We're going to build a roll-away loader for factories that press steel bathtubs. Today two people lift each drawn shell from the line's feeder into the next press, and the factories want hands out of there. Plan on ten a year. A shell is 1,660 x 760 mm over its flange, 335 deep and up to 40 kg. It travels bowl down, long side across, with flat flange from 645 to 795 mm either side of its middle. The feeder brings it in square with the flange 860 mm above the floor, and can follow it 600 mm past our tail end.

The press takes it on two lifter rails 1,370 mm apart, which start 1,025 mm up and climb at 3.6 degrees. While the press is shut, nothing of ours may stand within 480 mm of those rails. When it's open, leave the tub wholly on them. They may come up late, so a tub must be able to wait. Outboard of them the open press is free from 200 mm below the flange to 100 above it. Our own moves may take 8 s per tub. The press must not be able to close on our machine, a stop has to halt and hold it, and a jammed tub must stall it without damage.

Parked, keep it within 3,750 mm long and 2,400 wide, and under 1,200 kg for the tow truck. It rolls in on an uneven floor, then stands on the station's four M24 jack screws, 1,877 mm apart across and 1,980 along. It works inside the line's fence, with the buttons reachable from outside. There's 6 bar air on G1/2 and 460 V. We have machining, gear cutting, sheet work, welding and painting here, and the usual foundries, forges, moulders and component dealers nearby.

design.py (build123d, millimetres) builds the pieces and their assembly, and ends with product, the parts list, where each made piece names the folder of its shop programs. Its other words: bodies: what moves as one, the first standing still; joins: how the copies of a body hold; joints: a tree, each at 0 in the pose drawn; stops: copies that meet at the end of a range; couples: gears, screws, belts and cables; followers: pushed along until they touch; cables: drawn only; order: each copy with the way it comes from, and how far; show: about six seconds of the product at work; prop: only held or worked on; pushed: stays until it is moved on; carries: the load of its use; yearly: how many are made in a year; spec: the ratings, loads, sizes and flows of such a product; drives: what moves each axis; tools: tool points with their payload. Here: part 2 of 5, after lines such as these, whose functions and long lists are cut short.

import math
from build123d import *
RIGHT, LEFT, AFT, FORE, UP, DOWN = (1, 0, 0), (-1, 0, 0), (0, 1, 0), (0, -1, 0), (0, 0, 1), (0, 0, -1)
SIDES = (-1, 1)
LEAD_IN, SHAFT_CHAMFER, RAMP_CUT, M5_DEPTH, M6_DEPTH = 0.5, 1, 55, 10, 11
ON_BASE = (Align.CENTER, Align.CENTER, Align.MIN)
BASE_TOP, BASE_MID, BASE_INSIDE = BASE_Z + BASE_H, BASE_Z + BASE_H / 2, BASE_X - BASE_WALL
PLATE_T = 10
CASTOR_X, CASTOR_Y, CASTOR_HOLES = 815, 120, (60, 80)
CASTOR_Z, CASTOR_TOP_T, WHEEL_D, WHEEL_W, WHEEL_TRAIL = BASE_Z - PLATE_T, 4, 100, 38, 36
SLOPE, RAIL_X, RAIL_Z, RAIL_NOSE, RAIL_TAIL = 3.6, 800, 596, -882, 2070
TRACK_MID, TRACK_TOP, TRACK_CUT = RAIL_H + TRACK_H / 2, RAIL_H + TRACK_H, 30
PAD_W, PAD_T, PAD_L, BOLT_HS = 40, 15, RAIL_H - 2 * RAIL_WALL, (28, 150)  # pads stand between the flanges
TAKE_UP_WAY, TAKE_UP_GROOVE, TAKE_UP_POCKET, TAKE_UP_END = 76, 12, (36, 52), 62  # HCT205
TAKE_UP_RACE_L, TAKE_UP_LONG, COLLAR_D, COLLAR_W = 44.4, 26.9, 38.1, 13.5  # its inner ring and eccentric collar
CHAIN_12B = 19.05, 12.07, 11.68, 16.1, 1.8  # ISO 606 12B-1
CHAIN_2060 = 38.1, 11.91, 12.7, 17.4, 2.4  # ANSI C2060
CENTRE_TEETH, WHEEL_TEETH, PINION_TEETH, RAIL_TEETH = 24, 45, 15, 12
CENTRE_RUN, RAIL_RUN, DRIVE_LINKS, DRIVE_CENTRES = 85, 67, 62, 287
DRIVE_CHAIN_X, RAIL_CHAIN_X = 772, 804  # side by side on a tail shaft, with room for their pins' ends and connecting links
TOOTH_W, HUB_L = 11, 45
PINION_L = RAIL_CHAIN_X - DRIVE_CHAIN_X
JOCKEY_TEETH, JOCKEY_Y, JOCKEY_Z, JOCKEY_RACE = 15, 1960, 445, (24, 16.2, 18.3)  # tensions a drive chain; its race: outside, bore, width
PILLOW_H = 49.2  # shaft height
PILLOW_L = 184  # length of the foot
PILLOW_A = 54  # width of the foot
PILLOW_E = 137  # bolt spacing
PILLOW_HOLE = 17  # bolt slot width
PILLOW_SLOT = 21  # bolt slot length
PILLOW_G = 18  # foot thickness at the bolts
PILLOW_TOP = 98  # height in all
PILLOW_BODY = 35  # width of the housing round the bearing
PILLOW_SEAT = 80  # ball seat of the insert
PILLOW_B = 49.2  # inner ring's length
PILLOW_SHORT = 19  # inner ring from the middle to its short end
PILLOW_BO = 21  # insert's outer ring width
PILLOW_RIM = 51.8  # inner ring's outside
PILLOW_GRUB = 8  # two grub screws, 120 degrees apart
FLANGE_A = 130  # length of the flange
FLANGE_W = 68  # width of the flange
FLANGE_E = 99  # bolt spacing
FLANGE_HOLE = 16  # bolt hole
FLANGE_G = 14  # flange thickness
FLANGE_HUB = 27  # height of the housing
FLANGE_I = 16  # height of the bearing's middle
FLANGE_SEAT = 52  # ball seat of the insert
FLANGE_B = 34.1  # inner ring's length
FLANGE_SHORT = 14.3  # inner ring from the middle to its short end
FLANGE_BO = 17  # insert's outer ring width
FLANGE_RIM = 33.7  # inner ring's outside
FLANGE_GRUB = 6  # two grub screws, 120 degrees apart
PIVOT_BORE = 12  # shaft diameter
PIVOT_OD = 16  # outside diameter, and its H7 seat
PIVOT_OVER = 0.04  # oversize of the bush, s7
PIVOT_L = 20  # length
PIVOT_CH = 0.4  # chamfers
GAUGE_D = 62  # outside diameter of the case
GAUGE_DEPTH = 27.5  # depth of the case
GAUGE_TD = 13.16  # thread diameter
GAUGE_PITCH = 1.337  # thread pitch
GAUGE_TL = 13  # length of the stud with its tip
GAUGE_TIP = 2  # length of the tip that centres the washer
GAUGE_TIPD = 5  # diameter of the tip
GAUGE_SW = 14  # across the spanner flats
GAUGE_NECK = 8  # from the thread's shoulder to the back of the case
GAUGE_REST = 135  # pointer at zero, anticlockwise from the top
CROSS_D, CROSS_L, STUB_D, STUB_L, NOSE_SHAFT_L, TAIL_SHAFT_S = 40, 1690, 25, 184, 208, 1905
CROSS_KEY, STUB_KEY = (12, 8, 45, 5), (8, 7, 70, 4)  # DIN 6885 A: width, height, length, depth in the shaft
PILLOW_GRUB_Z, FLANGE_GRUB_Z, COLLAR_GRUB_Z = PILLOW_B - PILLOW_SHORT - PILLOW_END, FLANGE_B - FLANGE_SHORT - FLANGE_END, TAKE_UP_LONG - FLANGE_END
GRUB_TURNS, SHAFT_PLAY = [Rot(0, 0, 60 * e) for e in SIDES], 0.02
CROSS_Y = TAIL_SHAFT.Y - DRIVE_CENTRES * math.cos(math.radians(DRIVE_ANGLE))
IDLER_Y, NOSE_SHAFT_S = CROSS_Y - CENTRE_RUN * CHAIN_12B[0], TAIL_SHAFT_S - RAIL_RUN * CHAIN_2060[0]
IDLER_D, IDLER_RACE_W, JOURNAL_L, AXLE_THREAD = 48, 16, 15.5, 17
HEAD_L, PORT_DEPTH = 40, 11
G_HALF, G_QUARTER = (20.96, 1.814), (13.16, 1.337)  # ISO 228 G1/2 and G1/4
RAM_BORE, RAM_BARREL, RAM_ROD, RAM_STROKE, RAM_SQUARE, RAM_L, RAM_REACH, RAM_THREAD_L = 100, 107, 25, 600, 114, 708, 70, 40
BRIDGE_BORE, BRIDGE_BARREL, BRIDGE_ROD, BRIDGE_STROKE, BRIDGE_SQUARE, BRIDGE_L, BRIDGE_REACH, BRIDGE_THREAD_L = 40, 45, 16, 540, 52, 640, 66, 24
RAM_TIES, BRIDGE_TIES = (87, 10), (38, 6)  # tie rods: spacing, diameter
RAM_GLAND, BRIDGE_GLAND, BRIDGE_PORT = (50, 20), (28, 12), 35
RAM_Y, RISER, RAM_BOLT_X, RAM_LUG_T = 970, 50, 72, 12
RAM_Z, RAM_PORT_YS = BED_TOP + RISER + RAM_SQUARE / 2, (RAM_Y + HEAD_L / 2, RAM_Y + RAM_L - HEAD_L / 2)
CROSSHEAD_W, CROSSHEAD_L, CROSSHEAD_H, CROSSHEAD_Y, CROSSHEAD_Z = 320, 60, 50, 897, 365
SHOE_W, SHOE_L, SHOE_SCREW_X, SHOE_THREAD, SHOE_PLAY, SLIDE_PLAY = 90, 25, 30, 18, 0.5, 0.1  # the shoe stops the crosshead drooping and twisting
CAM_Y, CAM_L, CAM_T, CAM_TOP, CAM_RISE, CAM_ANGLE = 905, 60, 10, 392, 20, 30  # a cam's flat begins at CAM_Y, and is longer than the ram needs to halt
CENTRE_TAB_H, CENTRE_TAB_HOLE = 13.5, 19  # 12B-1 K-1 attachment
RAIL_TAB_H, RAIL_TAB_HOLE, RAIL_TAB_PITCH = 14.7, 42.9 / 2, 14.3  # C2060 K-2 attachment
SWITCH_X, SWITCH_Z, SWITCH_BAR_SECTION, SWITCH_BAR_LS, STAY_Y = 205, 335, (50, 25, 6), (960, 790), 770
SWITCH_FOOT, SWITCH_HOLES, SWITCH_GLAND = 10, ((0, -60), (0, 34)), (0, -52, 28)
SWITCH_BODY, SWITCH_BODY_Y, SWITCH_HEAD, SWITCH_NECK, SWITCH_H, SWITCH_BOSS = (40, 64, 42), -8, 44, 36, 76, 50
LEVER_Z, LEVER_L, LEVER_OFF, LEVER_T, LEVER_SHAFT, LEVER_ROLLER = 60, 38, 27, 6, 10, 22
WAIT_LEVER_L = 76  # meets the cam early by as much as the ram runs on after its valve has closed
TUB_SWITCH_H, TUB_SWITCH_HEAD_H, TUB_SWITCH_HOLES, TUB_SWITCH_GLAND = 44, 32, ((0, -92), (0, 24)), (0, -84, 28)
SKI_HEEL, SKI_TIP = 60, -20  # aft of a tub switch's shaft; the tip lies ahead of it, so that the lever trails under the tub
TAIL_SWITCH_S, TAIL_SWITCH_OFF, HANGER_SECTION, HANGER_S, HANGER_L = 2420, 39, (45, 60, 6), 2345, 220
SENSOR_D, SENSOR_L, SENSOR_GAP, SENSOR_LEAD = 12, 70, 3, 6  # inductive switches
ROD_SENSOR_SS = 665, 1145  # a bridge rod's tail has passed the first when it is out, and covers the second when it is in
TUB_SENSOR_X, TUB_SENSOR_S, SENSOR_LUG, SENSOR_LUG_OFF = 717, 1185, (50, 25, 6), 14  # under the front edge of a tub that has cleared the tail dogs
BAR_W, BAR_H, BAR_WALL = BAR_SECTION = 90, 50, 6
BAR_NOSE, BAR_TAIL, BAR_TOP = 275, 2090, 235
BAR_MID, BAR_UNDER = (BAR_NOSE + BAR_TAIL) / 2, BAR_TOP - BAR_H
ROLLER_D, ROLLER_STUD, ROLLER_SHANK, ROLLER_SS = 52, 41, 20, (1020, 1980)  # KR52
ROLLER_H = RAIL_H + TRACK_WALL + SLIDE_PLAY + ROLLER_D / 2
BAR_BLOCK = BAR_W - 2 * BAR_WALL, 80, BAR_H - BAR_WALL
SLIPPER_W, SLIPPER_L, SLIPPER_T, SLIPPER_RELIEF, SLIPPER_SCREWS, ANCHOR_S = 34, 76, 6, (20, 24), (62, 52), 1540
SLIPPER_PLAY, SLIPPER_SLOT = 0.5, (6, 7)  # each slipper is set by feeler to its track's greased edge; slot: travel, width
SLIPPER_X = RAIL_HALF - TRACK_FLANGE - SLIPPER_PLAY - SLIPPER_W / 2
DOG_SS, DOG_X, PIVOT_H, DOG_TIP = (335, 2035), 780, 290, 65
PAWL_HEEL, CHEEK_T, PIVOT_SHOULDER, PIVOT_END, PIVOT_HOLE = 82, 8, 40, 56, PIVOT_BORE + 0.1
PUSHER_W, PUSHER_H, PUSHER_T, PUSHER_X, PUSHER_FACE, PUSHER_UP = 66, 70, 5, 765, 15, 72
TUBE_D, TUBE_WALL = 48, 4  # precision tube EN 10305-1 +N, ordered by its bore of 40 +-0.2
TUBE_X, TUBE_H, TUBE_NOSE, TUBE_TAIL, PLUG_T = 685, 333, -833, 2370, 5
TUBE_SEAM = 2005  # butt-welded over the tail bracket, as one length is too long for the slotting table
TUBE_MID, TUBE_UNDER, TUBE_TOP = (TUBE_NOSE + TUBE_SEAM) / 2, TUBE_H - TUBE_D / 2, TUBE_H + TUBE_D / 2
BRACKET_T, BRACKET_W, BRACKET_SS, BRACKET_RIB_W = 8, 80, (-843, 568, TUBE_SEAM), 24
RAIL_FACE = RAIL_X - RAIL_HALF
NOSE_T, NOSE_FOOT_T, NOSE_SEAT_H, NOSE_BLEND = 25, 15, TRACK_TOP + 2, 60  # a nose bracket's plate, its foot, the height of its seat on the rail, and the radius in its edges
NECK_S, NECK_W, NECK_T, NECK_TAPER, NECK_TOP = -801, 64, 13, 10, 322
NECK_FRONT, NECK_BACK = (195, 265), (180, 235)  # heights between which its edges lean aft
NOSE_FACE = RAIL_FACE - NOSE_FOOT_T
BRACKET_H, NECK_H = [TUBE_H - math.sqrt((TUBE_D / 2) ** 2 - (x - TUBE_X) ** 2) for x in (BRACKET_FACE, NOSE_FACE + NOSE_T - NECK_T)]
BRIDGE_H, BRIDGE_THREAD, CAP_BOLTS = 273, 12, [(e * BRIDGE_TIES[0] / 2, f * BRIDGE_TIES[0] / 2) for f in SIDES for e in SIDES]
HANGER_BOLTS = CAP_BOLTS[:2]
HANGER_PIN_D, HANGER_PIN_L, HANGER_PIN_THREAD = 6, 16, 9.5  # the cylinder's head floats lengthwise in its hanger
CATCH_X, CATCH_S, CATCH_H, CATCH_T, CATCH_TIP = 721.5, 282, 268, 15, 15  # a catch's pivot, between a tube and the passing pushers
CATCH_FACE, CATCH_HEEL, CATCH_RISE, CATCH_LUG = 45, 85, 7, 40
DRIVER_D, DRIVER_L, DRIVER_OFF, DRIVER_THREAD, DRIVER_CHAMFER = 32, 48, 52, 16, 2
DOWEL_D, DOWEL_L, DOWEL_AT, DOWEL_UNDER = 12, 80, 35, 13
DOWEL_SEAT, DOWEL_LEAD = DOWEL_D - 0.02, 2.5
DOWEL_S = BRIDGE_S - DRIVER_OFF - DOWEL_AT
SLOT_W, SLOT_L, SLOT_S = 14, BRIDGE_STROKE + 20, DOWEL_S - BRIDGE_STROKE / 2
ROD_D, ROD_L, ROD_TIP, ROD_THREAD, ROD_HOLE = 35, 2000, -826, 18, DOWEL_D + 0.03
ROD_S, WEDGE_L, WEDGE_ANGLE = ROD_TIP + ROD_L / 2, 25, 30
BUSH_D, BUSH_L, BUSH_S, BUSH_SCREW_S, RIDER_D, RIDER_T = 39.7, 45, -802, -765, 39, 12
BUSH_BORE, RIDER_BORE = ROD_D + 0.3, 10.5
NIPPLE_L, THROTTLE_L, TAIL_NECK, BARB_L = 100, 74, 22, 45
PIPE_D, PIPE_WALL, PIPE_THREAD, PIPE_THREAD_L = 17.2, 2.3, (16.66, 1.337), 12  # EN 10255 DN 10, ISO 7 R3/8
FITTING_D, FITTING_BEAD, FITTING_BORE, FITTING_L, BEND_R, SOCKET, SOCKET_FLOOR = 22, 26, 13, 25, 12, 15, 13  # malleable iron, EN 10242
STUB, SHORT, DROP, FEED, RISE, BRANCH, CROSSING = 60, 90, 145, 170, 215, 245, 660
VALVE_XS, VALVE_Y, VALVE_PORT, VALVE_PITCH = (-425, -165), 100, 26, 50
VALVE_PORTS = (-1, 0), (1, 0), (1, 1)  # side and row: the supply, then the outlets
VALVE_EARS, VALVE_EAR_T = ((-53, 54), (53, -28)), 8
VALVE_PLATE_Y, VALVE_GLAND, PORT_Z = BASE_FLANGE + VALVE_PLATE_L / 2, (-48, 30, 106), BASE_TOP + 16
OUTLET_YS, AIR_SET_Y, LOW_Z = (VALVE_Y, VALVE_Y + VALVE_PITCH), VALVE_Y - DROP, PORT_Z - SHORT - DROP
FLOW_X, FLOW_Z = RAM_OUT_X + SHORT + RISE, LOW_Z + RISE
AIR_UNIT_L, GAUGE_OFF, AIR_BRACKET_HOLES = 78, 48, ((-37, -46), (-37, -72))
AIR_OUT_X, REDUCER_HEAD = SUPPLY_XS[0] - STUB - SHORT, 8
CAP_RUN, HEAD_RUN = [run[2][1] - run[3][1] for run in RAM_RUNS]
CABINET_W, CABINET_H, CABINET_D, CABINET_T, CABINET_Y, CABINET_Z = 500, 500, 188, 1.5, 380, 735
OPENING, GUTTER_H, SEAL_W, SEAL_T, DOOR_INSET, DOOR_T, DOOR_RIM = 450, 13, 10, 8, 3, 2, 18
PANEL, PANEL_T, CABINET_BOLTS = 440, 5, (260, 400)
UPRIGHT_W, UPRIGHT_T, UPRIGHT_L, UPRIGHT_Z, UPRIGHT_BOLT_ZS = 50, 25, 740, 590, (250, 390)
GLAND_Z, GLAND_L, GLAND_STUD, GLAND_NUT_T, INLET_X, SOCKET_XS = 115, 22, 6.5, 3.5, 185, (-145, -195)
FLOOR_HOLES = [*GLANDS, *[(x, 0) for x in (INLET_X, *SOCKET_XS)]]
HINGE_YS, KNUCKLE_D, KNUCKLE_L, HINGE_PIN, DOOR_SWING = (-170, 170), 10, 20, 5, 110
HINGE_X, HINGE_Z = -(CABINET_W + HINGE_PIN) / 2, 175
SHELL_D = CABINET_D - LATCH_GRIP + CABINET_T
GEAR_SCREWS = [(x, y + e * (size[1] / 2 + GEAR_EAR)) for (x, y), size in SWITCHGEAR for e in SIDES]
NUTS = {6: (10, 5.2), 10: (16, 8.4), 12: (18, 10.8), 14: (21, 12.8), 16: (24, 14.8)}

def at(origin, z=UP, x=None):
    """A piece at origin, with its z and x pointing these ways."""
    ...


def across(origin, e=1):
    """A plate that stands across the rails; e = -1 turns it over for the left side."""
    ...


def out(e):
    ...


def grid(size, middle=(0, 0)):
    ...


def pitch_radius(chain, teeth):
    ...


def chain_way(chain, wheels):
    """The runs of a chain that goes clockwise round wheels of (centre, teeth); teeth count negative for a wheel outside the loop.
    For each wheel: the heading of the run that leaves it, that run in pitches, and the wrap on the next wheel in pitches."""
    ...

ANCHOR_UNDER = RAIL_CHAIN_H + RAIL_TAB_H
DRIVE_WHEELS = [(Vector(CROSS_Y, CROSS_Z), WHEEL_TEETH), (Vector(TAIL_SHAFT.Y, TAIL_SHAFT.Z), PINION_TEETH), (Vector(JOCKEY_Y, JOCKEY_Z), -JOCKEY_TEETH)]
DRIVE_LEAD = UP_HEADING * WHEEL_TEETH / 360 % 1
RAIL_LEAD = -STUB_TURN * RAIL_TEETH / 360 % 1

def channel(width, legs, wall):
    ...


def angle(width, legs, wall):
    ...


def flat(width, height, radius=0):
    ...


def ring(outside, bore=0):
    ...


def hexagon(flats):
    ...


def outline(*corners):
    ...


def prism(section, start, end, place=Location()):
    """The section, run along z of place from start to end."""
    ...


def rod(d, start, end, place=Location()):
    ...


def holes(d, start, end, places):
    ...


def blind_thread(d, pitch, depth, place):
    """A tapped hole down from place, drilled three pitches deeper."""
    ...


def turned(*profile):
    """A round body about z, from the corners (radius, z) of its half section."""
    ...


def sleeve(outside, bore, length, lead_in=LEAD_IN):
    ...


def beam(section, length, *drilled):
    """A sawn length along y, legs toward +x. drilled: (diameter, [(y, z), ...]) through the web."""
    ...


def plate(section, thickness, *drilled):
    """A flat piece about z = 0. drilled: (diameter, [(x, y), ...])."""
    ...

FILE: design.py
# ---------------------------------------------------------------- transfer bars and dogs

def make_transfer_bar():
    with BuildPart() as bar:
        add(beam(channel(*BAR_SECTION), BAR_TAIL - BAR_NOSE))
        with Locations(*[(BAR_TOP - ROLLER_H, s - BAR_MID) for s in ROLLER_SS]):
            Hole(20.5 / 2)
    return bar.part


def make_roller_block():
    width, length, height = BAR_BLOCK
    with BuildPart() as block:
        Box(width, length, height, align=ON_BASE)
        with Locations(at((0, 0, ROLLER_H - BAR_UNDER), RIGHT)):
            Hole(20 / 2)
        add([blind_thread(6, 1, M6_DEPTH, at((x, y, 0), DOWN)) for x, y in grid(SLIPPER_SCREWS)], mode=Mode.SUBTRACT)
    return block.part


def make_anchor_block():
    with BuildPart() as block:
        Box(*BAR_BLOCK[:2], BAR_TOP - BAR_WALL - ANCHOR_UNDER, align=ON_BASE)
        for x, y in grid((2 * RAIL_TAB_HOLE, RAIL_TAB_PITCH), (RAIL_CHAIN_X - RAIL_X, 0)):
            add(blind_thread(5, 0.8, M5_DEPTH, at((x, y, 0), DOWN)), mode=Mode.SUBTRACT)
    return block.part


def make_slipper():
    with BuildSketch() as pad:
        add(flat(SLIPPER_W, SLIPPER_L, 4))
        with Locations(*[(SLIPPER_SCREWS[0] / 2 - SLIPPER_X, e * SLIPPER_SCREWS[1] / 2) for e in SIDES]):
            SlotCenterToCenter(*SLIPPER_SLOT, mode=Mode.SUBTRACT)
        with Locations((SLIPPER_W / 2, 0)):
            RectangleRounded(*SLIPPER_RELIEF, 3, mode=Mode.SUBTRACT)  # clears the roller
    return plate(pad.sketch, SLIPPER_T)


def make_dog_cheek():
    low = BAR_TOP - PIVOT_H
    rest = [Vector(-PUSHER_FACE, v).rotate(Axis.Z, DOG_TIP) for v in (30, 55)]  # the ducked pusher lies on this shoulder
    return plate(outline((rest[1].X, low), (25, low), (25, 0), (12, 18), (-12, 18), *rest), CHEEK_T, (PIVOT_HOLE, [(0, 0)]))


def make_pawl():
    low, front = BAR_TOP - PIVOT_H, PUSHER_T - PUSHER_FACE  # the heel rests on the bar, and its weight rights the dog
    shape = outline((0, low), (PAWL_HEEL, low), (PAWL_HEEL, low + 13), (60, 5), (10, 18), (0, 100), (front, 100), (front, 25), (-18, 10), (-18, low + 8))
    return plate(shape, PIVOT_L, (PIVOT_OD, [(0, 0)]))


def make_pusher():
    return plate(flat(PUSHER_W, PUSHER_H, 2), PUSHER_T, (6.6, [(-18, 16 * k) for k in (-1, 0, 1)]))


def make_catch():
    """Tips under a tub's flange as it comes, and then keeps it from sliding back; the heel rests on the track, and its weight rights the catch."""
    low, top = TRACK_TOP - CATCH_H, TUBE_TOP + CATCH_RISE - CATCH_H
    toe = [Vector(s, low).rotate(Axis.Z, -CATCH_TIP) for s in (-30, -12)]  # lies on the track when the catch is down
    shape = outline((10, low), (CATCH_HEEL, low), (CATCH_HEEL, low + 30), (15, 10), (12 - CATCH_FACE, top), (-CATCH_FACE, top), (-CATCH_FACE, top - 25), (-14, 18),
                    *[(v.X, v.Y) for v in toe])
    return plate(shape, CATCH_T, (HANGER_PIN_D + 0.1, [(0, 0)]))


def make_catch_lug():
    return plate(flat(CATCH_LUG, CATCH_LUG), PLATE_T, (5, [(0, CATCH_H - TRACK_TOP - CATCH_LUG / 2)]))


# ---------------------------------------------------------------- carrying tubes and bridge rods

def make_nose_tube():
    with BuildPart() as tube:
        add(beam(ring(TUBE_D, TUBE_D - 2 * TUBE_WALL), TUBE_SEAM - TUBE_NOSE))
        chamfer(tube.edges().filter_by(GeomType.CIRCLE).group_by(SortBy.RADIUS)[-1], LEAD_IN)
        with BuildSketch():
            with Locations((0, SLOT_S - TUBE_MID)):
                SlotOverall(SLOT_L, SLOT_W, rotation=90)
            with Locations(*[(0, s - TUBE_MID) for s in ROD_SENSOR_SS]):
                Circle(SENSOR_D / 2)
            with Locations((0, BUSH_SCREW_S - TUBE_MID)):
                Circle(4 / 2)
        extrude(amount=-TUBE_D, mode=Mode.SUBTRACT)
    return tube.part


def make_tail_tube():
    return beam(ring(TUBE_D, TUBE_D - 2 * TUBE_WALL), TUBE_TAIL - TUBE_SEAM)


def make_tube_plug():
    return plate(ring(TUBE_D), PLUG_T, (11, [(0, 0)]))


def nose_blank():
    half, lean = BRACKET_W / 2, NECK_S - BRACKET_SS[0]
    front, back = [[(e * half, 0), (e * half, low), (lean + e * NECK_W / 2, high), (lean + e * NECK_W / 2, NECK_TOP)] for e, (low, high) in zip(SIDES, (NECK_FRONT, NECK_BACK))]
    with BuildPart() as blank:
        with BuildSketch() as side:
            add(outline(*back, *front[::-1]))
            fillet(side.vertices().filter_by_position(Axis.Y, NECK_BACK[0], NECK_FRONT[1]), NOSE_BLEND)
        extrude(amount=NOSE_T)
    return blank.part


def make_right_nose_bracket():
    """One piece from the rail to the tube: its neck leans aft, tapers, and cradles the tube's outer flank."""
    with BuildPart() as bracket:
        add(nose_blank())
        add(prism(flat(4 * BRACKET_W, 2 * NOSE_SEAT_H), NOSE_FOOT_T, NOSE_T), mode=Mode.SUBTRACT)
        split(bisect_by=Plane(Location((0, NECK_H, NOSE_T - NECK_T), (NECK_TAPER, 0, 0))))
        add(rod(TUBE_D, -2 * BRACKET_W, 2 * BRACKET_W, at((0, TUBE_H, TUBE_X - NOSE_FACE), RIGHT)), mode=Mode.SUBTRACT)
        with Locations(*[(0, h) for h in BOLT_HS]):
            Hole(11 / 2)
    return bracket.part


def make_left_nose_bracket():
    with BuildPart() as bracket:
        mirror(make_right_nose_bracket(), Plane.XY)
    return bracket.part


def make_tube_bracket():
    half = BRACKET_W / 2
    return plate(outline((-half, 0), (half, 0), (half, BRACKET_H), (-half, BRACKET_H)), BRACKET_T, (11, [(0, h) for h in BOLT_HS]))


def make_tail_rib():
    return plate(outline((-BRACKET_RIB_W, 0), (0, 0), (0, TUBE_UNDER), (-BRACKET_RIB_W, TUBE_UNDER)), BRACKET_T)


def make_cylinder_rib():
    half, back, step = BRIDGE_SQUARE / 2, RAIL_FACE - TUBE_X, TRACK_TOP + 2 - BRIDGE_H
    shape = outline((-half, -BRIDGE_H), (back, -BRIDGE_H), (back, step), (half, step), (half, TUBE_UNDER - BRIDGE_H), (-half, TUBE_UNDER - BRIDGE_H))
    return plate(shape, BRACKET_T, (5.5, CAP_BOLTS))


def make_cylinder_hanger():
    """Hangs a bridge cylinder's head from the tube."""
    half, rise = BRIDGE_SQUARE / 2, TUBE_H - BRIDGE_H
    shape = outline((-half, 9), (half, 9), (half, 32), (20, 42), (-20, 42), (-half, 32)) - ring(BRIDGE_GLAND[0] + 4) - Pos(0, rise) * ring(TUBE_D)
    return plate(shape, BRACKET_T, (6.6, [(x, -y) for x, y in HANGER_BOLTS]))


def make_switch_hanger():
    with BuildPart() as hanger:
        add(beam(angle(*HANGER_SECTION), HANGER_L))
        with Locations(*[(TAIL_SWITCH_OFF, TAIL_SWITCH_S + v - HANGER_S) for _, v in TUB_SWITCH_HOLES]):
            Hole(6 / 2)
    return hanger.part


def make_sensor_lug():
    return plate(flat(*SENSOR_LUG[:2], 3), SENSOR_LUG[2], (SENSOR_D, [(-SENSOR_LUG_OFF, 0)]))


def make_bridge_rod():
    with BuildPart() as bridge:
        add(beam(ring(ROD_D), ROD_L))
        for e in SIDES:
            split(bisect_by=Plane((0, WEDGE_L - ROD_L / 2, e * ROD_D / 2), z_dir=Vector(AFT).rotate(Axis.X, e * (WEDGE_ANGLE - 90))))
        with Locations((0, DOWEL_S - ROD_S)):
            Hole(ROD_HOLE / 2)  # the dowel slides closely here, so this rod takes the driver's tilt
        add(blind_thread(10, 1.5, ROD_THREAD, at((0, ROD_L / 2, 0), AFT)), mode=Mode.SUBTRACT)
    return bridge.part


def make_nose_bush():
    """A screw reaches into it from the tube's underside."""
    with BuildPart() as bush:
        add(sleeve(BUSH_D, BUSH_BORE, BUSH_L))
        add(rod(4.2, 0, BUSH_D, at((0, 0, BUSH_SCREW_S - BUSH_S), RIGHT)), mode=Mode.SUBTRACT)
    return bush.part


def make_rider():
    return sleeve(RIDER_D, RIDER_BORE, RIDER_T)


def make_driver():
    """The round end of a bridge cylinder's rod; its dowel reaches up into the bridge rod."""
    with BuildPart() as driver:
        add(sleeve(DRIVER_D, 0, DRIVER_L, DRIVER_CHAMFER))
        add(blind_thread(12, 1.25, DRIVER_THREAD, at((0, 0, 0), DOWN)), mode=Mode.SUBTRACT)
        with Locations(at((0, 0, DOWEL_AT), AFT)):
            Hole(DOWEL_SEAT / 2)
    return driver.part


# ---------------------------------------------------------------- air pipes

def pipe(centres):
    """A length of pipe, threaded at both ends."""
    end, thread = centres / 2 - SOCKET, PIPE_THREAD[0] / 2
    half = [(PIPE_D / 2 - PIPE_WALL, end), (thread, end), (thread, end - PIPE_THREAD_L), (PIPE_D / 2, end - PIPE_THREAD_L)]
    return turned(*half, *[(r, -z) for r, z in half[::-1]])


def make_stub_pipe():
    return pipe(STUB)


def make_short_pipe():
    return pipe(SHORT)


def make_branch_pipe():
    return pipe(BRANCH)


def make_rise_pipe():
    return pipe(RISE)


def make_drop_pipe():
    return pipe(DROP)


def make_feed_pipe():
    return pipe(FEED)


def make_cross_pipe():
    return pipe(CROSSING)


def make_cap_pipe():
    return pipe(CAP_RUN)


def make_head_pipe():
    return pipe(HEAD_RUN)


# ---------------------------------------------------------------- cabinet

def make_upright():
    cabinet = [(CABINET_Z + e * CABINET_BOLTS[1] / 2 - UPRIGHT_Z, 0) for e in SIDES]
    return beam(flat(UPRIGHT_W, UPRIGHT_T), UPRIGHT_L, (11, [(z - UPRIGHT_Z, 0) for z in UPRIGHT_BOLT_ZS]), (8, cabinet))


def make_relay_panel():
    return plate(flat(PANEL, PANEL, 5), PANEL_T, (9, grid(CABINET_BOLTS)), (4, GEAR_SCREWS))


# ---------------------------------------------------------------- bought: chains, sprockets, bearings

def chain_pin(chain, wheels, s):
    """The pin that lies s pitches on from the start of the first run."""
    for (a, m), (b, n), (towards, run, wrap) in zip(wheels, wheels[1:] + wheels[:1], chain_way(chain, wheels)):
        if s < run:
            return a + Vector(s * chain[0], pitch_radius(chain, m)).rotate(Axis.Z, towards)
        if s < run + wrap:
            return b + Vector(0, pitch_radius(chain, n)).rotate(Axis.Z, towards - (s - run) * 360 / n)
        s -= run + wrap


def roller_chain(chain, wheels, links, lead=0.0):
    """A closed chain; its first pin lies lead pitches along the first run."""
    pitch, roller, inside, height, thick = chain
    pins = [chain_pin(chain, wheels, (k + lead) % links) for k in range(links)]
    places = [Location((p + q) / 2, (0, 0, math.degrees(math.atan2(q.Y - p.Y, q.X - p.X)))) for p, q in zip(pins, pins[1:] + pins[:1])]
    with BuildSketch() as side:
        SlotCenterToCenter(pitch, height)
    with BuildPart() as inner:
        add([prism(side.sketch, z, z + thick) for z in (-inside / 2 - thick, inside / 2)])
        with Locations((-pitch / 2, 0), (pitch / 2, 0)):
            Cylinder(roller / 2, inside)
    outer = [prism(side.sketch, z, z + thick) for z in (-inside / 2 - 2 * thick, inside / 2 + thick)]
    return Part(Compound([link.solid().moved(place) for k, place in enumerate(places) for link in (outer if k % 2 else [inner.part])]).wrapped)


def make_centre_chain():
    return roller_chain(CHAIN_12B, [(Vector(y - IDLER_Y, 0), CENTRE_TEETH) for y in (IDLER_Y, CROSS_Y)], 2 * CENTRE_RUN + CENTRE_TEETH, 1)


def make_drive_chain():
    return roller_chain(CHAIN_12B, [(centre - DRIVE_WHEELS[0][0], teeth) for centre, teeth in DRIVE_WHEELS], DRIVE_LINKS, DRIVE_LEAD)


def make_rail_chain():
    return roller_chain(CHAIN_2060, [(Vector(s - NOSE_SHAFT_S, 0), RAIL_TEETH) for s in (NOSE_SHAFT_S, TAIL_SHAFT_S)], 2 * RAIL_RUN + RAIL_TEETH, RAIL_LEAD)


def attachment(chain, drop, hole, screws):
    """One bent plate of an attachment link, its tab on z = 0. Its two pins run through the chain and are drawn by their heads only"""
    pitch, roller, inside, height, thick = chain
    side, edge = inside / 2 + 2 * thick + SLIDE_PLAY, screws[0][0] + 8
    with BuildPart() as link:
        add(beam(angle(drop + height / 2, edge - side, thick), pitch + height).moved(Pos(side, 0, 0)))
        add(holes(roller / 2, 0, thick + 1, [at((side, e * pitch / 2, drop), RIGHT) for e in SIDES]))
        with Locations(*screws):
            Hole(hole / 2)
    return link.part


def make_centre_attachment():
    return attachment(CHAIN_12B, CENTRE_TAB_H, 6.6, [(CENTRE_TAB_HOLE, 0)])


def make_rail_attachment():
    return attachment(CHAIN_2060, RAIL_TAB_H, 5.2, [(RAIL_TAB_HOLE, e * RAIL_TAB_PITCH / 2) for e in SIDES])


def toothed(chain, teeth):
    """A sprocket's plate, with a tooth gap on +x."""
    radius, seat = pitch_radius(chain, teeth), 0.505 * chain[1]
    edge = Vector(0, seat).rotate(Axis.Z, 28)
    tip = edge + Vector(2.5 * seat, 0).rotate(Axis.Z, 28)
    with BuildSketch(mode=Mode.PRIVATE) as gap:
        with BuildLine():
            ThreePointArc(edge, (-seat, 0), (edge.X, -edge.Y))
            Polyline((edge.X, -edge.Y), (tip.X, -tip.Y), tip, edge)
        make_face()
    with BuildPart(mode=Mode.PRIVATE) as wheel:
        with BuildSketch():
            Circle(radius + seat)
            with PolarLocations(radius, teeth):
                add(gap.sketch, mode=Mode.SUBTRACT)
        extrude(amount=TOOTH_W / 2, both=True)
    return wheel.part


def key_top(key, shaft_d):
    return shaft_d / 2 + key[1] - key[3]


def sprocket(chain, teeth, bore, key, hub, length):
    with BuildPart() as wheel:
        add(toothed(chain, teeth))
        add(rod(hub, 0, length - TOOTH_W / 2))
        Hole(bore / 2)
        Box(key_top(key, bore) + 0.3, key[0], 3 * length, align=(Align.MIN, Align.CENTER, Align.CENTER), mode=Mode.SUBTRACT)
        add(rod(6, 0, hub / 2 + 1, at((0, 0, length / 2), RIGHT)), mode=Mode.SUBTRACT)
    return wheel.part


def make_centre_sprocket():
    return sprocket(CHAIN_12B, CENTRE_TEETH, CROSS_D, CROSS_KEY, 90, HUB_L)


def make_chain_wheel():
    return sprocket(CHAIN_12B, WHEEL_TEETH, CROSS_D, CROSS_KEY, 90, HUB_L)


def make_pinion():
    return sprocket(CHAIN_12B, PINION_TEETH, STUB_D, STUB_KEY, 60, PINION_L)


def make_rail_sprocket():
    return sprocket(CHAIN_2060, RAIL_TEETH, STUB_D, STUB_KEY, 60, HUB_L)


def make_idler_wheel():
    with BuildPart() as wheel:
        add(toothed(CHAIN_12B, CENTRE_TEETH))
        Cylinder(32, IDLER_RACE_W - 1)
        Hole(FLANGE_RIM / 2 + 0.05)
    return wheel.part


def make_idler_race():
    return plate(ring(FLANGE_RIM, STUB_D), IDLER_RACE_W)


def make_jockey_wheel():
    with BuildPart() as wheel:
        add(toothed(CHAIN_12B, JOCKEY_TEETH))
        Cylinder(20, 12)
        Hole(JOCKEY_RACE[0] / 2 + 0.05)
    return wheel.part


def make_jockey_race():
    return plate(ring(*JOCKEY_RACE[:2]), JOCKEY_RACE[2])


def insert_ring(bore, rim, length, short, grub_d, grub_z):
    """The long inner ring of a housed bearing, about the bearing's middle, tapped for two grub screws."""
    with BuildPart() as inner:
        add(sleeve(rim, bore, length).moved(Pos(0, 0, -short)))
        add(holes(grub_d, 0, rim, [turn * at((0, 0, grub_z), RIGHT) for turn in GRUB_TURNS]), mode=Mode.SUBTRACT)
    return inner.part


def make_take_up_race():
    with BuildPart() as inner:
        add([sleeve(d, STUB_D, length).moved(Pos(0, 0, TAKE_UP_LONG - length)) for d, length in ((FLANGE_RIM, TAKE_UP_RACE_L), (COLLAR_D, COLLAR_W))])
        add(rod(FLANGE_GRUB, 0, COLLAR_D, at((0, 0, COLLAR_GRUB_Z), RIGHT)), mode=Mode.SUBTRACT)
    return inner.part


def make_pillow_housing():
    hub = PILLOW_TOP - PILLOW_H
    with BuildPart() as housing:
        with BuildSketch():
            RectangleRounded(PILLOW_L, PILLOW_A, 0.3 * PILLOW_A)
        extrude(amount=PILLOW_G)
        fillet(housing.edges().group_by(Axis.Z)[-1], 2)
        with BuildSketch(Plane.XZ):
            with Locations((0, PILLOW_H)):
                Circle(hub)
            Polygon((-1.12 * hub, 0.5 * PILLOW_G), (1.12 * hub, 0.5 * PILLOW_G), (hub, PILLOW_H), (-hub, PILLOW_H), align=None)
        extrude(amount=PILLOW_BODY / 2, both=True)
        split(bisect_by=Plane.XY)  # nothing hangs below the foot
        with Locations(Pos(0, 0, PILLOW_H) * Rot(0, 40, 0)):  # the grease nipple
            Cylinder(3.5, hub + 3, align=(Align.CENTER, Align.CENTER, Align.MIN))
            Cylinder(2.2, hub + 7, align=(Align.CENTER, Align.CENTER, Align.MIN))
        with Locations((0, 0, PILLOW_H)):
            Sphere(PILLOW_SEAT / 2 + 0.2, mode=Mode.SUBTRACT)  # the insert swivels in this seat
        with Locations((0, PILLOW_BODY / 2, PILLOW_H)):
            Box(PILLOW_BO + 0.6, PILLOW_BODY, PILLOW_SEAT + 0.4, mode=Mode.SUBTRACT)  # the insert goes in here, turned on edge
        Box(1.7 * hub, PILLOW_A - 14, 0.6 * PILLOW_G, mode=Mode.SUBTRACT)  # hollow below
        with BuildSketch():
            with Locations((-PILLOW_E / 2, 0), (PILLOW_E / 2, 0)):
                SlotOverall(PILLOW_SLOT, PILLOW_HOLE)
        extrude(amount=PILLOW_G, mode=Mode.SUBTRACT)
    return housing.part


def make_pillow_outer_ring():
    with BuildPart() as ring:
        Sphere(PILLOW_SEAT / 2)
        Cylinder(PILLOW_SEAT, PILLOW_BO, mode=Mode.INTERSECT)
        Cylinder(PILLOW_RIM / 2 + 0.05, PILLOW_BO, mode=Mode.SUBTRACT)
        with Locations((0, 0, -PILLOW_BO / 2), (0, 0, PILLOW_BO / 2)):
            Cylinder(0.2 * PILLOW_RIM + 0.3 * PILLOW_SEAT, 2.4, mode=Mode.SUBTRACT)  # the seals lie a little deep
    return Location((0, 0, PILLOW_H), (90, 0, 0)) * ring.part

def make_pillow_inner_ring():
    return insert_ring(CROSS_D, PILLOW_RIM, PILLOW_B, PILLOW_SHORT, PILLOW_GRUB, PILLOW_GRUB_Z)


def make_flange_housing():
    with BuildPart() as housing:
        with BuildSketch():
            Circle(FLANGE_W / 2)
            with Locations((-FLANGE_E / 2, 0), (FLANGE_E / 2, 0)):
                Circle((FLANGE_A - FLANGE_E) / 2)
            make_hull()
        extrude(amount=FLANGE_G)
        fillet(housing.edges().group_by(Axis.Z)[-1], 1.5)
        with Locations((0, 0, FLANGE_G)):
            Cone(FLANGE_W / 2 - 2, 0.46 * FLANGE_W, FLANGE_HUB - FLANGE_G, align=(Align.CENTER, Align.CENTER, Align.MIN))
        with Locations(Pos(0, 0, (FLANGE_G + FLANGE_HUB) / 2 + 1) * Rot(0, 0, -50) * Rot(0, 90, 0)):  # the grease nipple
            Cylinder(3.5, FLANGE_W / 2 + 4, align=(Align.CENTER, Align.CENTER, Align.MIN))
            Cylinder(2.2, FLANGE_W / 2 + 8, align=(Align.CENTER, Align.CENTER, Align.MIN))
        with Locations((0, 0, FLANGE_I)):
            Sphere(FLANGE_SEAT / 2 + 0.05, mode=Mode.SUBTRACT)  # the insert swivels in this seat
        with Locations((0, 0, FLANGE_I / 2)):
            Box(FLANGE_SEAT + 0.1, FLANGE_BO + 0.6, FLANGE_I, mode=Mode.SUBTRACT)  # the insert goes in here, turned on edge
        Cylinder(0.43 * FLANGE_W, 0.7 * FLANGE_G, mode=Mode.SUBTRACT)  # the back is hollow
        with Locations((-FLANGE_E / 2, 0), (FLANGE_E / 2, 0)):
            Cylinder(FLANGE_HOLE / 2, 3 * FLANGE_G, mode=Mode.SUBTRACT)
    return housing.part


def make_flange_outer_ring():
    with BuildPart() as ring:
        Sphere(FLANGE_SEAT / 2)
        Cylinder(FLANGE_SEAT, FLANGE_BO, mode=Mode.INTERSECT)
        Cylinder(FLANGE_RIM / 2 + 0.05, FLANGE_BO, mode=Mode.SUBTRACT)
        with Locations((0, 0, -FLANGE_BO / 2), (0, 0, FLANGE_BO / 2)):
            Cylinder(0.2 * FLANGE_RIM + 0.3 * FLANGE_SEAT, 2.4, mode=Mode.SUBTRACT)  # the seals lie a little deep
    return Pos(0, 0, FLANGE_I) * ring.part


def make_flange_inner_ring():
    return insert_ring(STUB_D, FLANGE_RIM, FLANGE_B, FLANGE_SHORT, FLANGE_GRUB, FLANGE_GRUB_Z)


def make_take_up_bearing():
    with BuildPart() as housing:
        Box(52, 89, 23)
        Cylinder(35, 23)
        add(prism(flat(50, 32, 8), 30, TAKE_UP_END, at((0, 0, 0), RIGHT)))
        with Locations(*[(0, e * (TAKE_UP_WAY / 2 + 5)) for e in SIDES]):
            Box(60, 10, TAKE_UP_GROOVE, mode=Mode.SUBTRACT)
        add([prism(flat(32, 40), *TAKE_UP_POCKET, at((0, 0, 0), RIGHT)), rod(19, TAKE_UP_POCKET[1], TAKE_UP_END, at((0, 0, 0), RIGHT))], mode=Mode.SUBTRACT)
        add([rod(FLANGE_SEAT - 2, FLANGE_BO / 2, FLANGE_B, at((0, 0, 0), side)) for side in (UP, DOWN)], mode=Mode.SUBTRACT)  # in front of the seals
        Hole(FLANGE_RIM / 2 + 0.05)
    return housing.part


def make_cam_follower():
    # Its ring rolls on its stud; the two are drawn as one
    with BuildPart() as follower:
        add(sleeve(ROLLER_D, 20, 24, 1).moved(Pos(0, 0, 0.8)))
        add([rod(32, 0, 25.6), rod(20, -ROLLER_STUD, 0)])
        add(prism(hexagon(10), 18, 26), mode=Mode.SUBTRACT)
    return follower.part


def parallel_key(width, height, length, _):
    with BuildPart() as key:
        with BuildSketch(Plane((0, 0, 0), UP, RIGHT)):
            SlotOverall(length, width)
        extrude(amount=height)
    return key.part


def make_cross_key():
    return parallel_key(*CROSS_KEY)


def make_stub_key():
    return parallel_key(*STUB_KEY)


def make_pivot_bush():
    with BuildPart() as bush:
        Cylinder((PIVOT_OD + PIVOT_OVER) / 2, PIVOT_L, align=(Align.CENTER, Align.CENTER, Align.MIN))
        Cylinder(PIVOT_BORE / 2, 3 * PIVOT_L, mode=Mode.SUBTRACT)
        chamfer(bush.edges().filter_by(GeomType.CIRCLE), PIVOT_CH)
    return bush.part


def make_castor_top():
    with BuildPart() as top:
        add(prism(flat(85, 105, 8), -CASTOR_TOP_T, 0))
        add([rod(62, -12, 0), rod(14, -22, 0), rod(24, -25, -21.2)])  # upper race and king pin
        with Locations(*grid(CASTOR_HOLES)):
            Hole(9 / 2)
    return top.part


def make_castor_fork():
    low = WHEEL_D / 2 - CASTOR_Z
    axle = at((WHEEL_TRAIL, 0, low), AFT)
    leg = outline((-24, -16), (-24, -30), (WHEEL_TRAIL - 10, low - 12), (WHEEL_TRAIL + 13, low - 12), (WHEEL_TRAIL + 13, low + 10), (24, -16))
    with BuildPart() as fork:
        add(rod(70, -21, -12.1))
        add([plate(leg, 5).moved(across((0, e * (WHEEL_W / 2 + 7), 0))) for e in SIDES])
        add([rod(12, -38, 38, axle), prism(hexagon(18), 28, 36, axle), prism(hexagon(18), -36, -28, axle)])
        add(rod(14.2, -22, 0), mode=Mode.SUBTRACT)
    return fork.part


def make_castor_wheel():
    rim, side = WHEEL_D / 2, WHEEL_W / 2
    half = [(rim, side - 3), (rim - 3, side), (rim - 10, side), (rim - 13, 5), (17, 5), (15, side + 4.3), (6.1, side + 4.3)]
    return turned(*[(r, -z) for r, z in half[::-1]], *half)


# ---------------------------------------------------------------- bought: pneumatics

def cylinder_body(bore, barrel, square, length, rod_d, ties, gland, port, port_face):
    """A tie-rod cylinder, its head's face on z = 0, its ports toward +y."""
    (spacing, tie_d), (gland_d, gland_l), lane = ties, gland, (bore + rod_d) / 4
    with BuildPart() as body:
        add([prism(flat(square, square, 3), z, z + HEAD_L) for z in (-length, -HEAD_L)])
        add([rod(barrel, HEAD_L - length, -HEAD_L), *holes(tie_d, HEAD_L - length, -HEAD_L, [Pos(x, y) for x, y in grid((spacing, spacing))])])
        add(rod(gland_d, 0, gland_l))
        for z, inward in ((-HEAD_L / 2, DOWN), (HEAD_L / 2 - length, UP)):
            mouth = at((0, port_face, z), FORE)
            add(rod(port + 9, 0, PORT_DEPTH, mouth))
            add([rod(port, 0, PORT_DEPTH, mouth), rod(6, 0, port_face - lane + 1, mouth)], mode=Mode.SUBTRACT)
            add(rod(bore / 15, 0, HEAD_L / 2, at((0, lane, z), inward)), mode=Mode.SUBTRACT)
        add([rod(bore, HEAD_L - length, -HEAD_L), rod(rod_d + SLIDE_PLAY, -HEAD_L, gland_l)], mode=Mode.SUBTRACT)
    return body.part


def piston(bore, length, stroke, rod_d, reach, thread_d, thread_l):
    """A piston on its rod, drawn in against the cylinder's cap."""
    with BuildPart() as body:
        add(rod(bore - SLIDE_PLAY, HEAD_L - length, -HEAD_L - stroke))
        add([rod(rod_d, -HEAD_L - stroke, reach - thread_l), rod(thread_d, 0, reach)])
    return body.part


def make_main_cylinder():
    with BuildPart() as body:
        add(cylinder_body(RAM_BORE, RAM_BARREL, RAM_SQUARE, RAM_L, RAM_ROD, RAM_TIES, RAM_GLAND, G_HALF[0], RAM_SQUARE / 2))
        add([prism(hexagon(16), 0, 9, Pos(x, y)) for x, y in grid((RAM_TIES[0], RAM_TIES[0]))])
        for y in RAM_PORT_YS:
            lugs = plate(flat(2 * RAM_BOLT_X + 28, HEAD_L - 4), RAM_LUG_T, (13.5, [(e * RAM_BOLT_X, 0) for e in SIDES]))
            add(lugs.moved(at((0, (RAM_LUG_T - RAM_SQUARE) / 2, RAM_Y - y), AFT)))
    return body.part


def make_main_piston():
    return piston(RAM_BORE, RAM_L, RAM_STROKE, RAM_ROD, RAM_REACH, 20, RAM_THREAD_L)


def make_bridge_cylinder():
    """Its tie rods end in tapped sleeves where it is mounted, and in plain nuts under its rod."""
    with BuildPart() as body:
        add(cylinder_body(BRIDGE_BORE, BRIDGE_BARREL, BRIDGE_SQUARE, BRIDGE_L, BRIDGE_ROD, BRIDGE_TIES, BRIDGE_GLAND, G_QUARTER[0], BRIDGE_PORT))
        add([hexagon_head(*NUTS[6]).moved(Pos(x, -y)) for x, y in HANGER_BOLTS])
        for z, spots in ((-BRIDGE_L, CAP_BOLTS), (-BRIDGE_THREAD, HANGER_BOLTS)):
            add(holes(5, z, z + BRIDGE_THREAD, [Pos(x, y) for x, y in spots]), mode=Mode.SUBTRACT)
    return body.part


def make_bridge_piston():
    return piston(BRIDGE_BORE, BRIDGE_L, BRIDGE_STROKE, BRIDGE_ROD, BRIDGE_REACH, 12, BRIDGE_THREAD_L)


def socket_boss(place, start=0):
    with BuildPart(mode=Mode.PRIVATE) as bead:
        add(rod(FITTING_BEAD, FITTING_L - 6, FITTING_L))
        fillet(bead.edges().filter_by(GeomType.CIRCLE), 1.5)
    return [rod(FITTING_D, start, FITTING_L, place), bead.part.moved(place)]


def socket_bore(place, start=0):
    return [rod(PIPE_THREAD[0], SOCKET_FLOOR, FITTING_L, place), rod(FITTING_BORE, start, SOCKET_FLOOR, place)]


def bend(d, radius=BEND_R):
    """A quarter turn, from radius up z to radius along x."""
    with BuildPart(mode=Mode.PRIVATE) as body:
        revolve(Pos(0, 0, radius) * ring(d), Axis((radius, 0, radius), FORE), 90)
    return body.part


def make_elbow():
    ends = [at((0, 0, 0), direction) for direction in (UP, RIGHT)]
    with BuildPart() as elbow:
        add([bend(FITTING_D), *[part for end in ends for part in socket_boss(end, BEND_R)]])
        add([bend(FITTING_BORE), *[part for end in ends for part in socket_bore(end, BEND_R)]], mode=Mode.SUBTRACT)
    return elbow.part


def make_tee():
    ends = [at((0, 0, 0), direction) for direction in (RIGHT, LEFT, UP)]
    with BuildPart() as tee:
        for end in ends:
            add(socket_boss(end))
        for end in ends:
            add(socket_bore(end), mode=Mode.SUBTRACT)
    return tee.part


def make_union():
    # Each half is screwed on its pipe first, and the nut draws them together; the three are drawn as one
    ends = [at((0, 0, 0), direction) for direction in (UP, DOWN)]
    with BuildPart() as union:
        add([rod(FITTING_D, -FITTING_L, FITTING_L), hexagon_head(36, 16).moved(Pos(0, 0, -8))])
        for end in ends:
            add(hexagon_head(24, 9).moved(end * Pos(0, 0, FITTING_L - 9)))
            add(socket_bore(end), mode=Mode.SUBTRACT)
    return union.part


def make_hose_elbow():
    end = at((0, 0, 0), RIGHT)
    with BuildPart() as elbow:
        add([bend(FITTING_D), *socket_boss(end, BEND_R), prism(hexagon(24), BEND_R, BEND_R + 8), rod(14, BEND_R, BARB_L)])
        add([bend(FITTING_BORE), *socket_bore(end, BEND_R), rod(9, BEND_R, BARB_L)], mode=Mode.SUBTRACT)
    return elbow.part


def make_reducer():
    shoulder = FITTING_L - REDUCER_HEAD
    with BuildPart() as bush:
        add([prism(hexagon(24), shoulder, FITTING_L), rod(G_HALF[0], shoulder + 1 - PORT_DEPTH, shoulder)])
        add(socket_bore(Location()), mode=Mode.SUBTRACT)
    return bush.part


def make_flow_control():
    high = FLOW_Z - RAM_Z - RAM_SQUARE / 2
    run, outlet, needle, corner = at((0, 0, high), RIGHT), at((-FLOW_X, 0, high), RIGHT), at((56, 0, high), FORE), at((0, 0, high), DOWN)
    with BuildPart() as valve:
        add([rod(G_HALF[0], 1 - PORT_DEPTH, 0), prism(hexagon(26), 0, high - BEND_R), bend(FITTING_D).moved(corner), *socket_boss(run, BEND_R)])
        add([rod(20, BEND_R, -FLOW_X, run), prism(flat(34, 34, 8), 36, 76, run), *socket_boss(outlet)])
        add([rod(12, 0, 26, needle), rod(28, 26, 34, needle), rod(8, -23, 0, needle)])  # knob, and the release button opposite
        add([rod(FITTING_BORE, -PORT_DEPTH, high - BEND_R), bend(FITTING_BORE).moved(corner), *socket_bore(outlet, FLOW_X + BEND_R)], mode=Mode.SUBTRACT)
    return valve.part


def make_nipple():
    return sleeve(G_QUARTER[0], 8, NIPPLE_L)


def make_throttle():
    needle = at((0, 0, THROTTLE_L / 2), RIGHT)
    with BuildPart() as valve:
        add([prism(hexagon(22), 0, THROTTLE_L), prism(flat(30, 24, 6), 14, THROTTLE_L - 14), rod(10, 0, 26, needle), rod(22, 26, 34, needle)])
        add([rod(G_QUARTER[0], z, z + PORT_DEPTH) for z in (0, THROTTLE_L - PORT_DEPTH)], mode=Mode.SUBTRACT)
        Hole(10 / 2)
    return valve.part


def make_hose_tail():
    tail = at((0, 0, 0), RIGHT)
    with BuildPart() as elbow:
        add([bend(18), prism(hexagon(19), BEND_R, TAIL_NECK), rod(G_QUARTER[0], TAIL_NECK, TAIL_NECK + PORT_DEPTH - 1)])
        add([prism(hexagon(19), BEND_R, TAIL_NECK, tail), rod(14, TAIL_NECK, BARB_L, tail)])
        add([bend(9), rod(9, BEND_R, BARB_L), rod(9, BEND_R, BARB_L, tail)], mode=Mode.SUBTRACT)
    return elbow.part


def make_solenoid_valve():
    high = PORT_Z - BASE_TOP
    ports = [at((e * VALVE_PORT, k * VALVE_PITCH, high), out(e)) for e, k in VALVE_PORTS]
    with BuildPart() as valve:
        add(prism(flat(80, 110, 6), 0, 38, Pos(0, 13)))  # sub-base
        add([prism(flat(66, 66, 6), 38, 92, Pos(0, 30)), prism(flat(72, 72, 8), 92, 120, Pos(0, 30))])  # pilot and its coil housing
        add(holes(10, 120, 125, [Pos(x, y) for x, y in grid((52, 52), (0, 30))]))
        add([prism(flat(60, 70, 10), 0, 72, at((0, 0, 73), FORE)), rod(34, 72, 80, at((0, 0, 68), FORE))])  # spool housing
        add([prism(flat(64, 74, 10), y, y + 5, at((0, 0, 73), FORE)) for y in (26, 67)])  # its joint flange and end cover
        add(holes(7, 72, 75, [at((x, 0, z), FORE) for x, z in grid((44, 54), (0, 73))]))
        add(prism(flat(46, 44, 4), -35, 35, at((0, 30, 66), RIGHT)))  # the pilot's side covers
        add(holes(6, -37, 37, [at((0, y, z), RIGHT) for y, z in grid((34, 32), (30, 66))]))
        add(rod(22, -14, 0, at(VALVE_GLAND, LEFT)))
        add(prism(hexagon(26), 30, 48, at((0, -48, 68), LEFT)))  # exhaust silencer
        for port in ports:
            add(socket_boss(port))
            add(socket_bore(port), mode=Mode.SUBTRACT)
        with Locations(*VALVE_EARS):
            Box(32, 24, VALVE_EAR_T, align=ON_BASE)
            Cylinder(9 / 2, VALVE_EAR_T, align=ON_BASE, mode=Mode.SUBTRACT)
    return valve.part


def air_unit(*profile, last=False):
    """A unit of the air set: a round body on a run along x, tapped at its inlet, with a nipple at its outlet; the last is tapped there too."""
    run, half = at((0, 0, 0), RIGHT), AIR_UNIT_L / 2
    with BuildPart() as unit:
        add([turned(*profile), prism(hexagon(30), -half, half, run)])
        if last:
            add(rod(G_HALF[0], half - PORT_DEPTH, half, run), mode=Mode.SUBTRACT)
        else:
            add(rod(G_HALF[0], half, half + PORT_DEPTH - 1, run))
        add([rod(G_HALF[0], -half, PORT_DEPTH - half, run), rod(12, -half, AIR_UNIT_L, run)], mode=Mode.SUBTRACT)
    return unit.part


def make_lubricator():
    return air_unit((0, -135), (7, -135), (7, -122), (22, -116), (34, -98), (34, -30), (37, -30), (37, -18), (28, -18), (28, 20), (15, 24), (15, 40), (9, 47), (0, 47), last=True)


def make_regulator():
    back = at((0, -AIR_SET_Y, 0), FORE)
    with BuildPart() as regulator:
        add(air_unit((0, -108), (16, -108), (16, -100), (5, -100), (5, -88), (16, -88), (22, -36), (31, -30), (31, -20), (26, -20), (26, 20), (14, 28), (0, 28)))
        add([prism(outline((-50, -85), (-20, -85), (15, -40), (15, 10), (-15, 10), (-50, -30)), 0, 3, back), rod(20, 0, 26, back)])  # wall bracket
        add(holes(9, 0, 3, [back * Pos(x, z) for x, z in AIR_BRACKET_HOLES]), mode=Mode.SUBTRACT)
        add(rod(22, 20, GAUGE_OFF, at((0, 0, 0), FORE)))
        add([rod(GAUGE_TD, GAUGE_OFF - GAUGE_TL - 1, GAUGE_OFF, at((0, 0, 0), FORE)), rod(4, 0, GAUGE_OFF, at((0, 0, 0), FORE))], mode=Mode.SUBTRACT)
    return regulator.part


def make_air_filter():
    return air_unit((0, -132), (6, -132), (6, -120), (20, -114), (30, -98), (30, -30), (34, -30), (34, -18), (28, -18), (28, 16), (18, 22), (0, 22))


def make_air_cock():
    with BuildPart() as cock:
        add(air_unit((0, -19), (14, -19), (20, -8), (20, 8), (14, 19), (0, 19)))
        add([rod(10, 15, 30, at((0, 0, 0), FORE)), prism(outline((-44, -62), (-34, -62), (-34, -6), (8, -6), (8, 6), (-44, 6)), 26, 31, at((0, 0, 0), FORE))])
    return cock.part


def make_gauge_stem():
    down, up = (Align.CENTER, Align.CENTER, Align.MAX), (Align.CENTER, Align.CENTER, Align.MIN)
    with BuildPart() as stem:
        Box(GAUGE_SW, GAUGE_SW, GAUGE_NECK, align=up)  # the spanner flats
        Cylinder(GAUGE_TD / 2, GAUGE_TL - GAUGE_TIP, align=down)
        chamfer(stem.edges().group_by(Axis.Z)[0], GAUGE_PITCH / 2)
        Cylinder(GAUGE_TIPD / 2, GAUGE_TL, align=down)
        Cylinder(GAUGE_TIPD / 4, GAUGE_TL + 2, align=down, mode=Mode.SUBTRACT)
    return stem.part


def make_gauge_case():
    up = (Align.CENTER, Align.CENTER, Align.MIN)
    with BuildPart() as case:
        with Locations((0, 0, GAUGE_NECK)):
            Cylinder(GAUGE_D / 2 - 1, GAUGE_DEPTH, align=up)
        fillet(case.edges().group_by(Axis.Z)[0], 2)
        with Locations((0, 0, GAUGE_NECK + GAUGE_DEPTH - 6)):
            Cylinder(GAUGE_D / 2, 6, align=up)  # the ring that holds the window
        fillet(case.edges().group_by(Axis.Z)[-1], 0.9)
        with Locations((0, 0, GAUGE_NECK + GAUGE_DEPTH - 5)):
            Cylinder(GAUGE_D / 2 - 2.5, 5, align=up, mode=Mode.SUBTRACT)
    return case.part


def make_gauge_dial():
    with BuildPart() as dial:
        with BuildSketch(Plane.XY.offset(GAUGE_NECK + GAUGE_DEPTH - 5)):
            Circle(GAUGE_D / 2 - 2.6)
            with PolarLocations(GAUGE_D * 0.385, 51, -45, 270, endpoint=True):
                Rectangle(GAUGE_D * 0.03, GAUGE_D * 0.005, mode=Mode.SUBTRACT)
            with PolarLocations(GAUGE_D * 0.37, 11, -45, 270, endpoint=True):
                Rectangle(GAUGE_D * 0.06, GAUGE_D * 0.012, mode=Mode.SUBTRACT)
        extrude(amount=0.5)
    return dial.part


def make_gauge_pointer():
    with BuildPart() as pointer:
        with BuildSketch(Plane.XY.offset(GAUGE_NECK + GAUGE_DEPTH - 4.3)):
            Circle(GAUGE_D * 0.05)
            with Locations(Location((0, 0, 0), (0, 0, GAUGE_REST))):
                Polygon((-GAUGE_D * 0.025, -GAUGE_D * 0.13), (GAUGE_D * 0.025, -GAUGE_D * 0.13), (GAUGE_D * 0.004, GAUGE_D * 0.36), (-GAUGE_D * 0.004, GAUGE_D * 0.36), align=None)
        extrude(amount=0.5)
    return pointer.part


# ---------------------------------------------------------------- bought: electrics

def switch_foot(screws):
    (_, front), (_, back) = screws
    return plate(Pos(0, (front + back) / 2) * flat(SWITCH_BODY[0], back - front + 16, 6), SWITCH_FOOT, (6.6, screws)).moved(Pos(0, 0, SWITCH_FOOT / 2))


def make_limit_switch():
    """An upright case with a screwed cover on each flank, and a head whose shaft takes the lever on either side."""
    width, length, height = SWITCH_BODY
    shaft, lid = at((0, 0, LEVER_Z), RIGHT), SWITCH_H - 4
    with BuildPart() as switch:
        add(prism(flat(SWITCH_HEAD + 3, SWITCH_HEAD + 3, 8), lid, SWITCH_H))
        fillet(switch.edges().group_by(Axis.Z)[-1], 3)
        add(prism(flat(SWITCH_HEAD, SWITCH_HEAD, 7), SWITCH_NECK, lid))
        add(holes(7, SWITCH_H, SWITCH_H + 2.5, [Pos(x, y) for x, y in grid((30, 30))]))
        add(rod(22, -SWITCH_BOSS / 2, SWITCH_BOSS / 2, shaft))
        add(prism(flat(width, length, 5), 0, height, Pos(0, SWITCH_BODY_Y)))
        add(switch_foot(SWITCH_HOLES))
        cover = at((0, SWITCH_BODY_Y, (SWITCH_FOOT + SWITCH_NECK) / 2), RIGHT)
        add(prism(flat(length - 12, 20, 3), -width / 2 - 2, width / 2 + 2, cover))
        add(holes(6, -width / 2 - 4, width / 2 + 4, [cover * Pos(20 * e, 0) for e in SIDES]))
        add(rod(22, -12, 0, at(SWITCH_GLAND, FORE)))
        add([rod(LEVER_SHAFT + SLIDE_PLAY, -SWITCH_BOSS, SWITCH_BOSS, shaft), rod(20.2, -5.1, 5.1, shaft)], mode=Mode.SUBTRACT)
    return switch.part


def roller_lever(length):
    # Shaft, arm and roller are drawn as one
    roller = SWITCH_X - (CROSSHEAD_W + CAM_T) / 2
    with BuildPart() as lever:
        with BuildSketch(Plane.XY.offset(LEVER_OFF)):
            with Locations((length / 2, 0)):
                SlotCenterToCenter(length, 14)
            Circle(LEVER_SHAFT)
        extrude(amount=LEVER_T)
        add([rod(LEVER_SHAFT, -LEVER_OFF, LEVER_OFF), rod(20, -5, 5)])
        add([rod(8, LEVER_OFF, roller, Pos(length, 0)), rod(LEVER_ROLLER, roller - LEVER_T / 2, roller + LEVER_T / 2, Pos(length, 0))])
    return lever.part


def make_switch_lever():
    return roller_lever(LEVER_L)


def make_wait_lever():
    return roller_lever(WAIT_LEVER_L)


def make_tub_switch():
    # The tub's flange swings the ski forward and down as it comes in; lever and case are drawn as one
    side = at((0, 0, 0), RIGHT)
    with BuildPart() as switch:
        add(switch_foot(TUB_SWITCH_HOLES))
        add([prism(flat(40, 58, 5), 0, TUB_SWITCH_H, Pos(0, -45)), prism(flat(32, 34, 4), 0, TUB_SWITCH_HEAD_H, Pos(0, -2))])
        add([rod(22, -12, 0, at(TUB_SWITCH_GLAND, FORE)), rod(14, -22, 0, at((0, 0, 22), RIGHT))])
        add(prism(outline((3, 18), (SKI_HEEL - 1, 62), (SKI_HEEL - 9, 68), (-3, 26)), -22, -18, side))
        add(prism(outline((SKI_HEEL - 1, 62), (SKI_HEEL, 65), (SKI_TIP, 96), (SKI_TIP - 1, 93)), -38, -18, side))
    return switch.part


def make_proximity_switch():
    """Its sensing face lies on z = 0."""
    return turned((0, 0), (SENSOR_D / 2, 0), (SENSOR_D / 2, 10 - SENSOR_L), (4, 8 - SENSOR_L), (4, -SENSOR_L), (0, -SENSOR_L))


def make_cabinet_shell():
    """The enclosure's body; a gutter stands round its opening, and its edge presses into the door's seal."""
    inside, gutter = 2 * CABINET_T, OPENING + 2 * CABINET_T
    with BuildPart() as shell:
        add([prism(flat(CABINET_W, CABINET_H, 4), 0, SHELL_D), prism(flat(gutter, gutter, 4), SHELL_D, SHELL_D + GUTTER_H)])
        add(prism(flat(CABINET_W - inside, CABINET_H - inside, 4 - CABINET_T), CABINET_T, SHELL_D - CABINET_T), mode=Mode.SUBTRACT)
        add(prism(flat(OPENING, OPENING, 4 - CABINET_T), CABINET_T, CABINET_D), mode=Mode.SUBTRACT)
        for y in HINGE_YS:
            pin = at((HINGE_X, y, HINGE_Z), FORE)
            for start in (-KNUCKLE_L, KNUCKLE_L / 2):
                add([prism(section, start, start + KNUCKLE_L / 2, pin) for section in (ring(KNUCKLE_D), Pos(0, -15) * flat(HINGE_PIN, 30))])
            add(rod(HINGE_PIN, -KNUCKLE_L, KNUCKLE_L, pin))
        add(holes(9, 0, CABINET_T, [Pos(x, y) for x, y in grid(CABINET_BOLTS)]), mode=Mode.SUBTRACT)
        add(holes(20.5, 0, CABINET_T, [at((x, -CABINET_H / 2, GLAND_Z + z), AFT) for x, z in FLOOR_HOLES]), mode=Mode.SUBTRACT)
    return shell.part
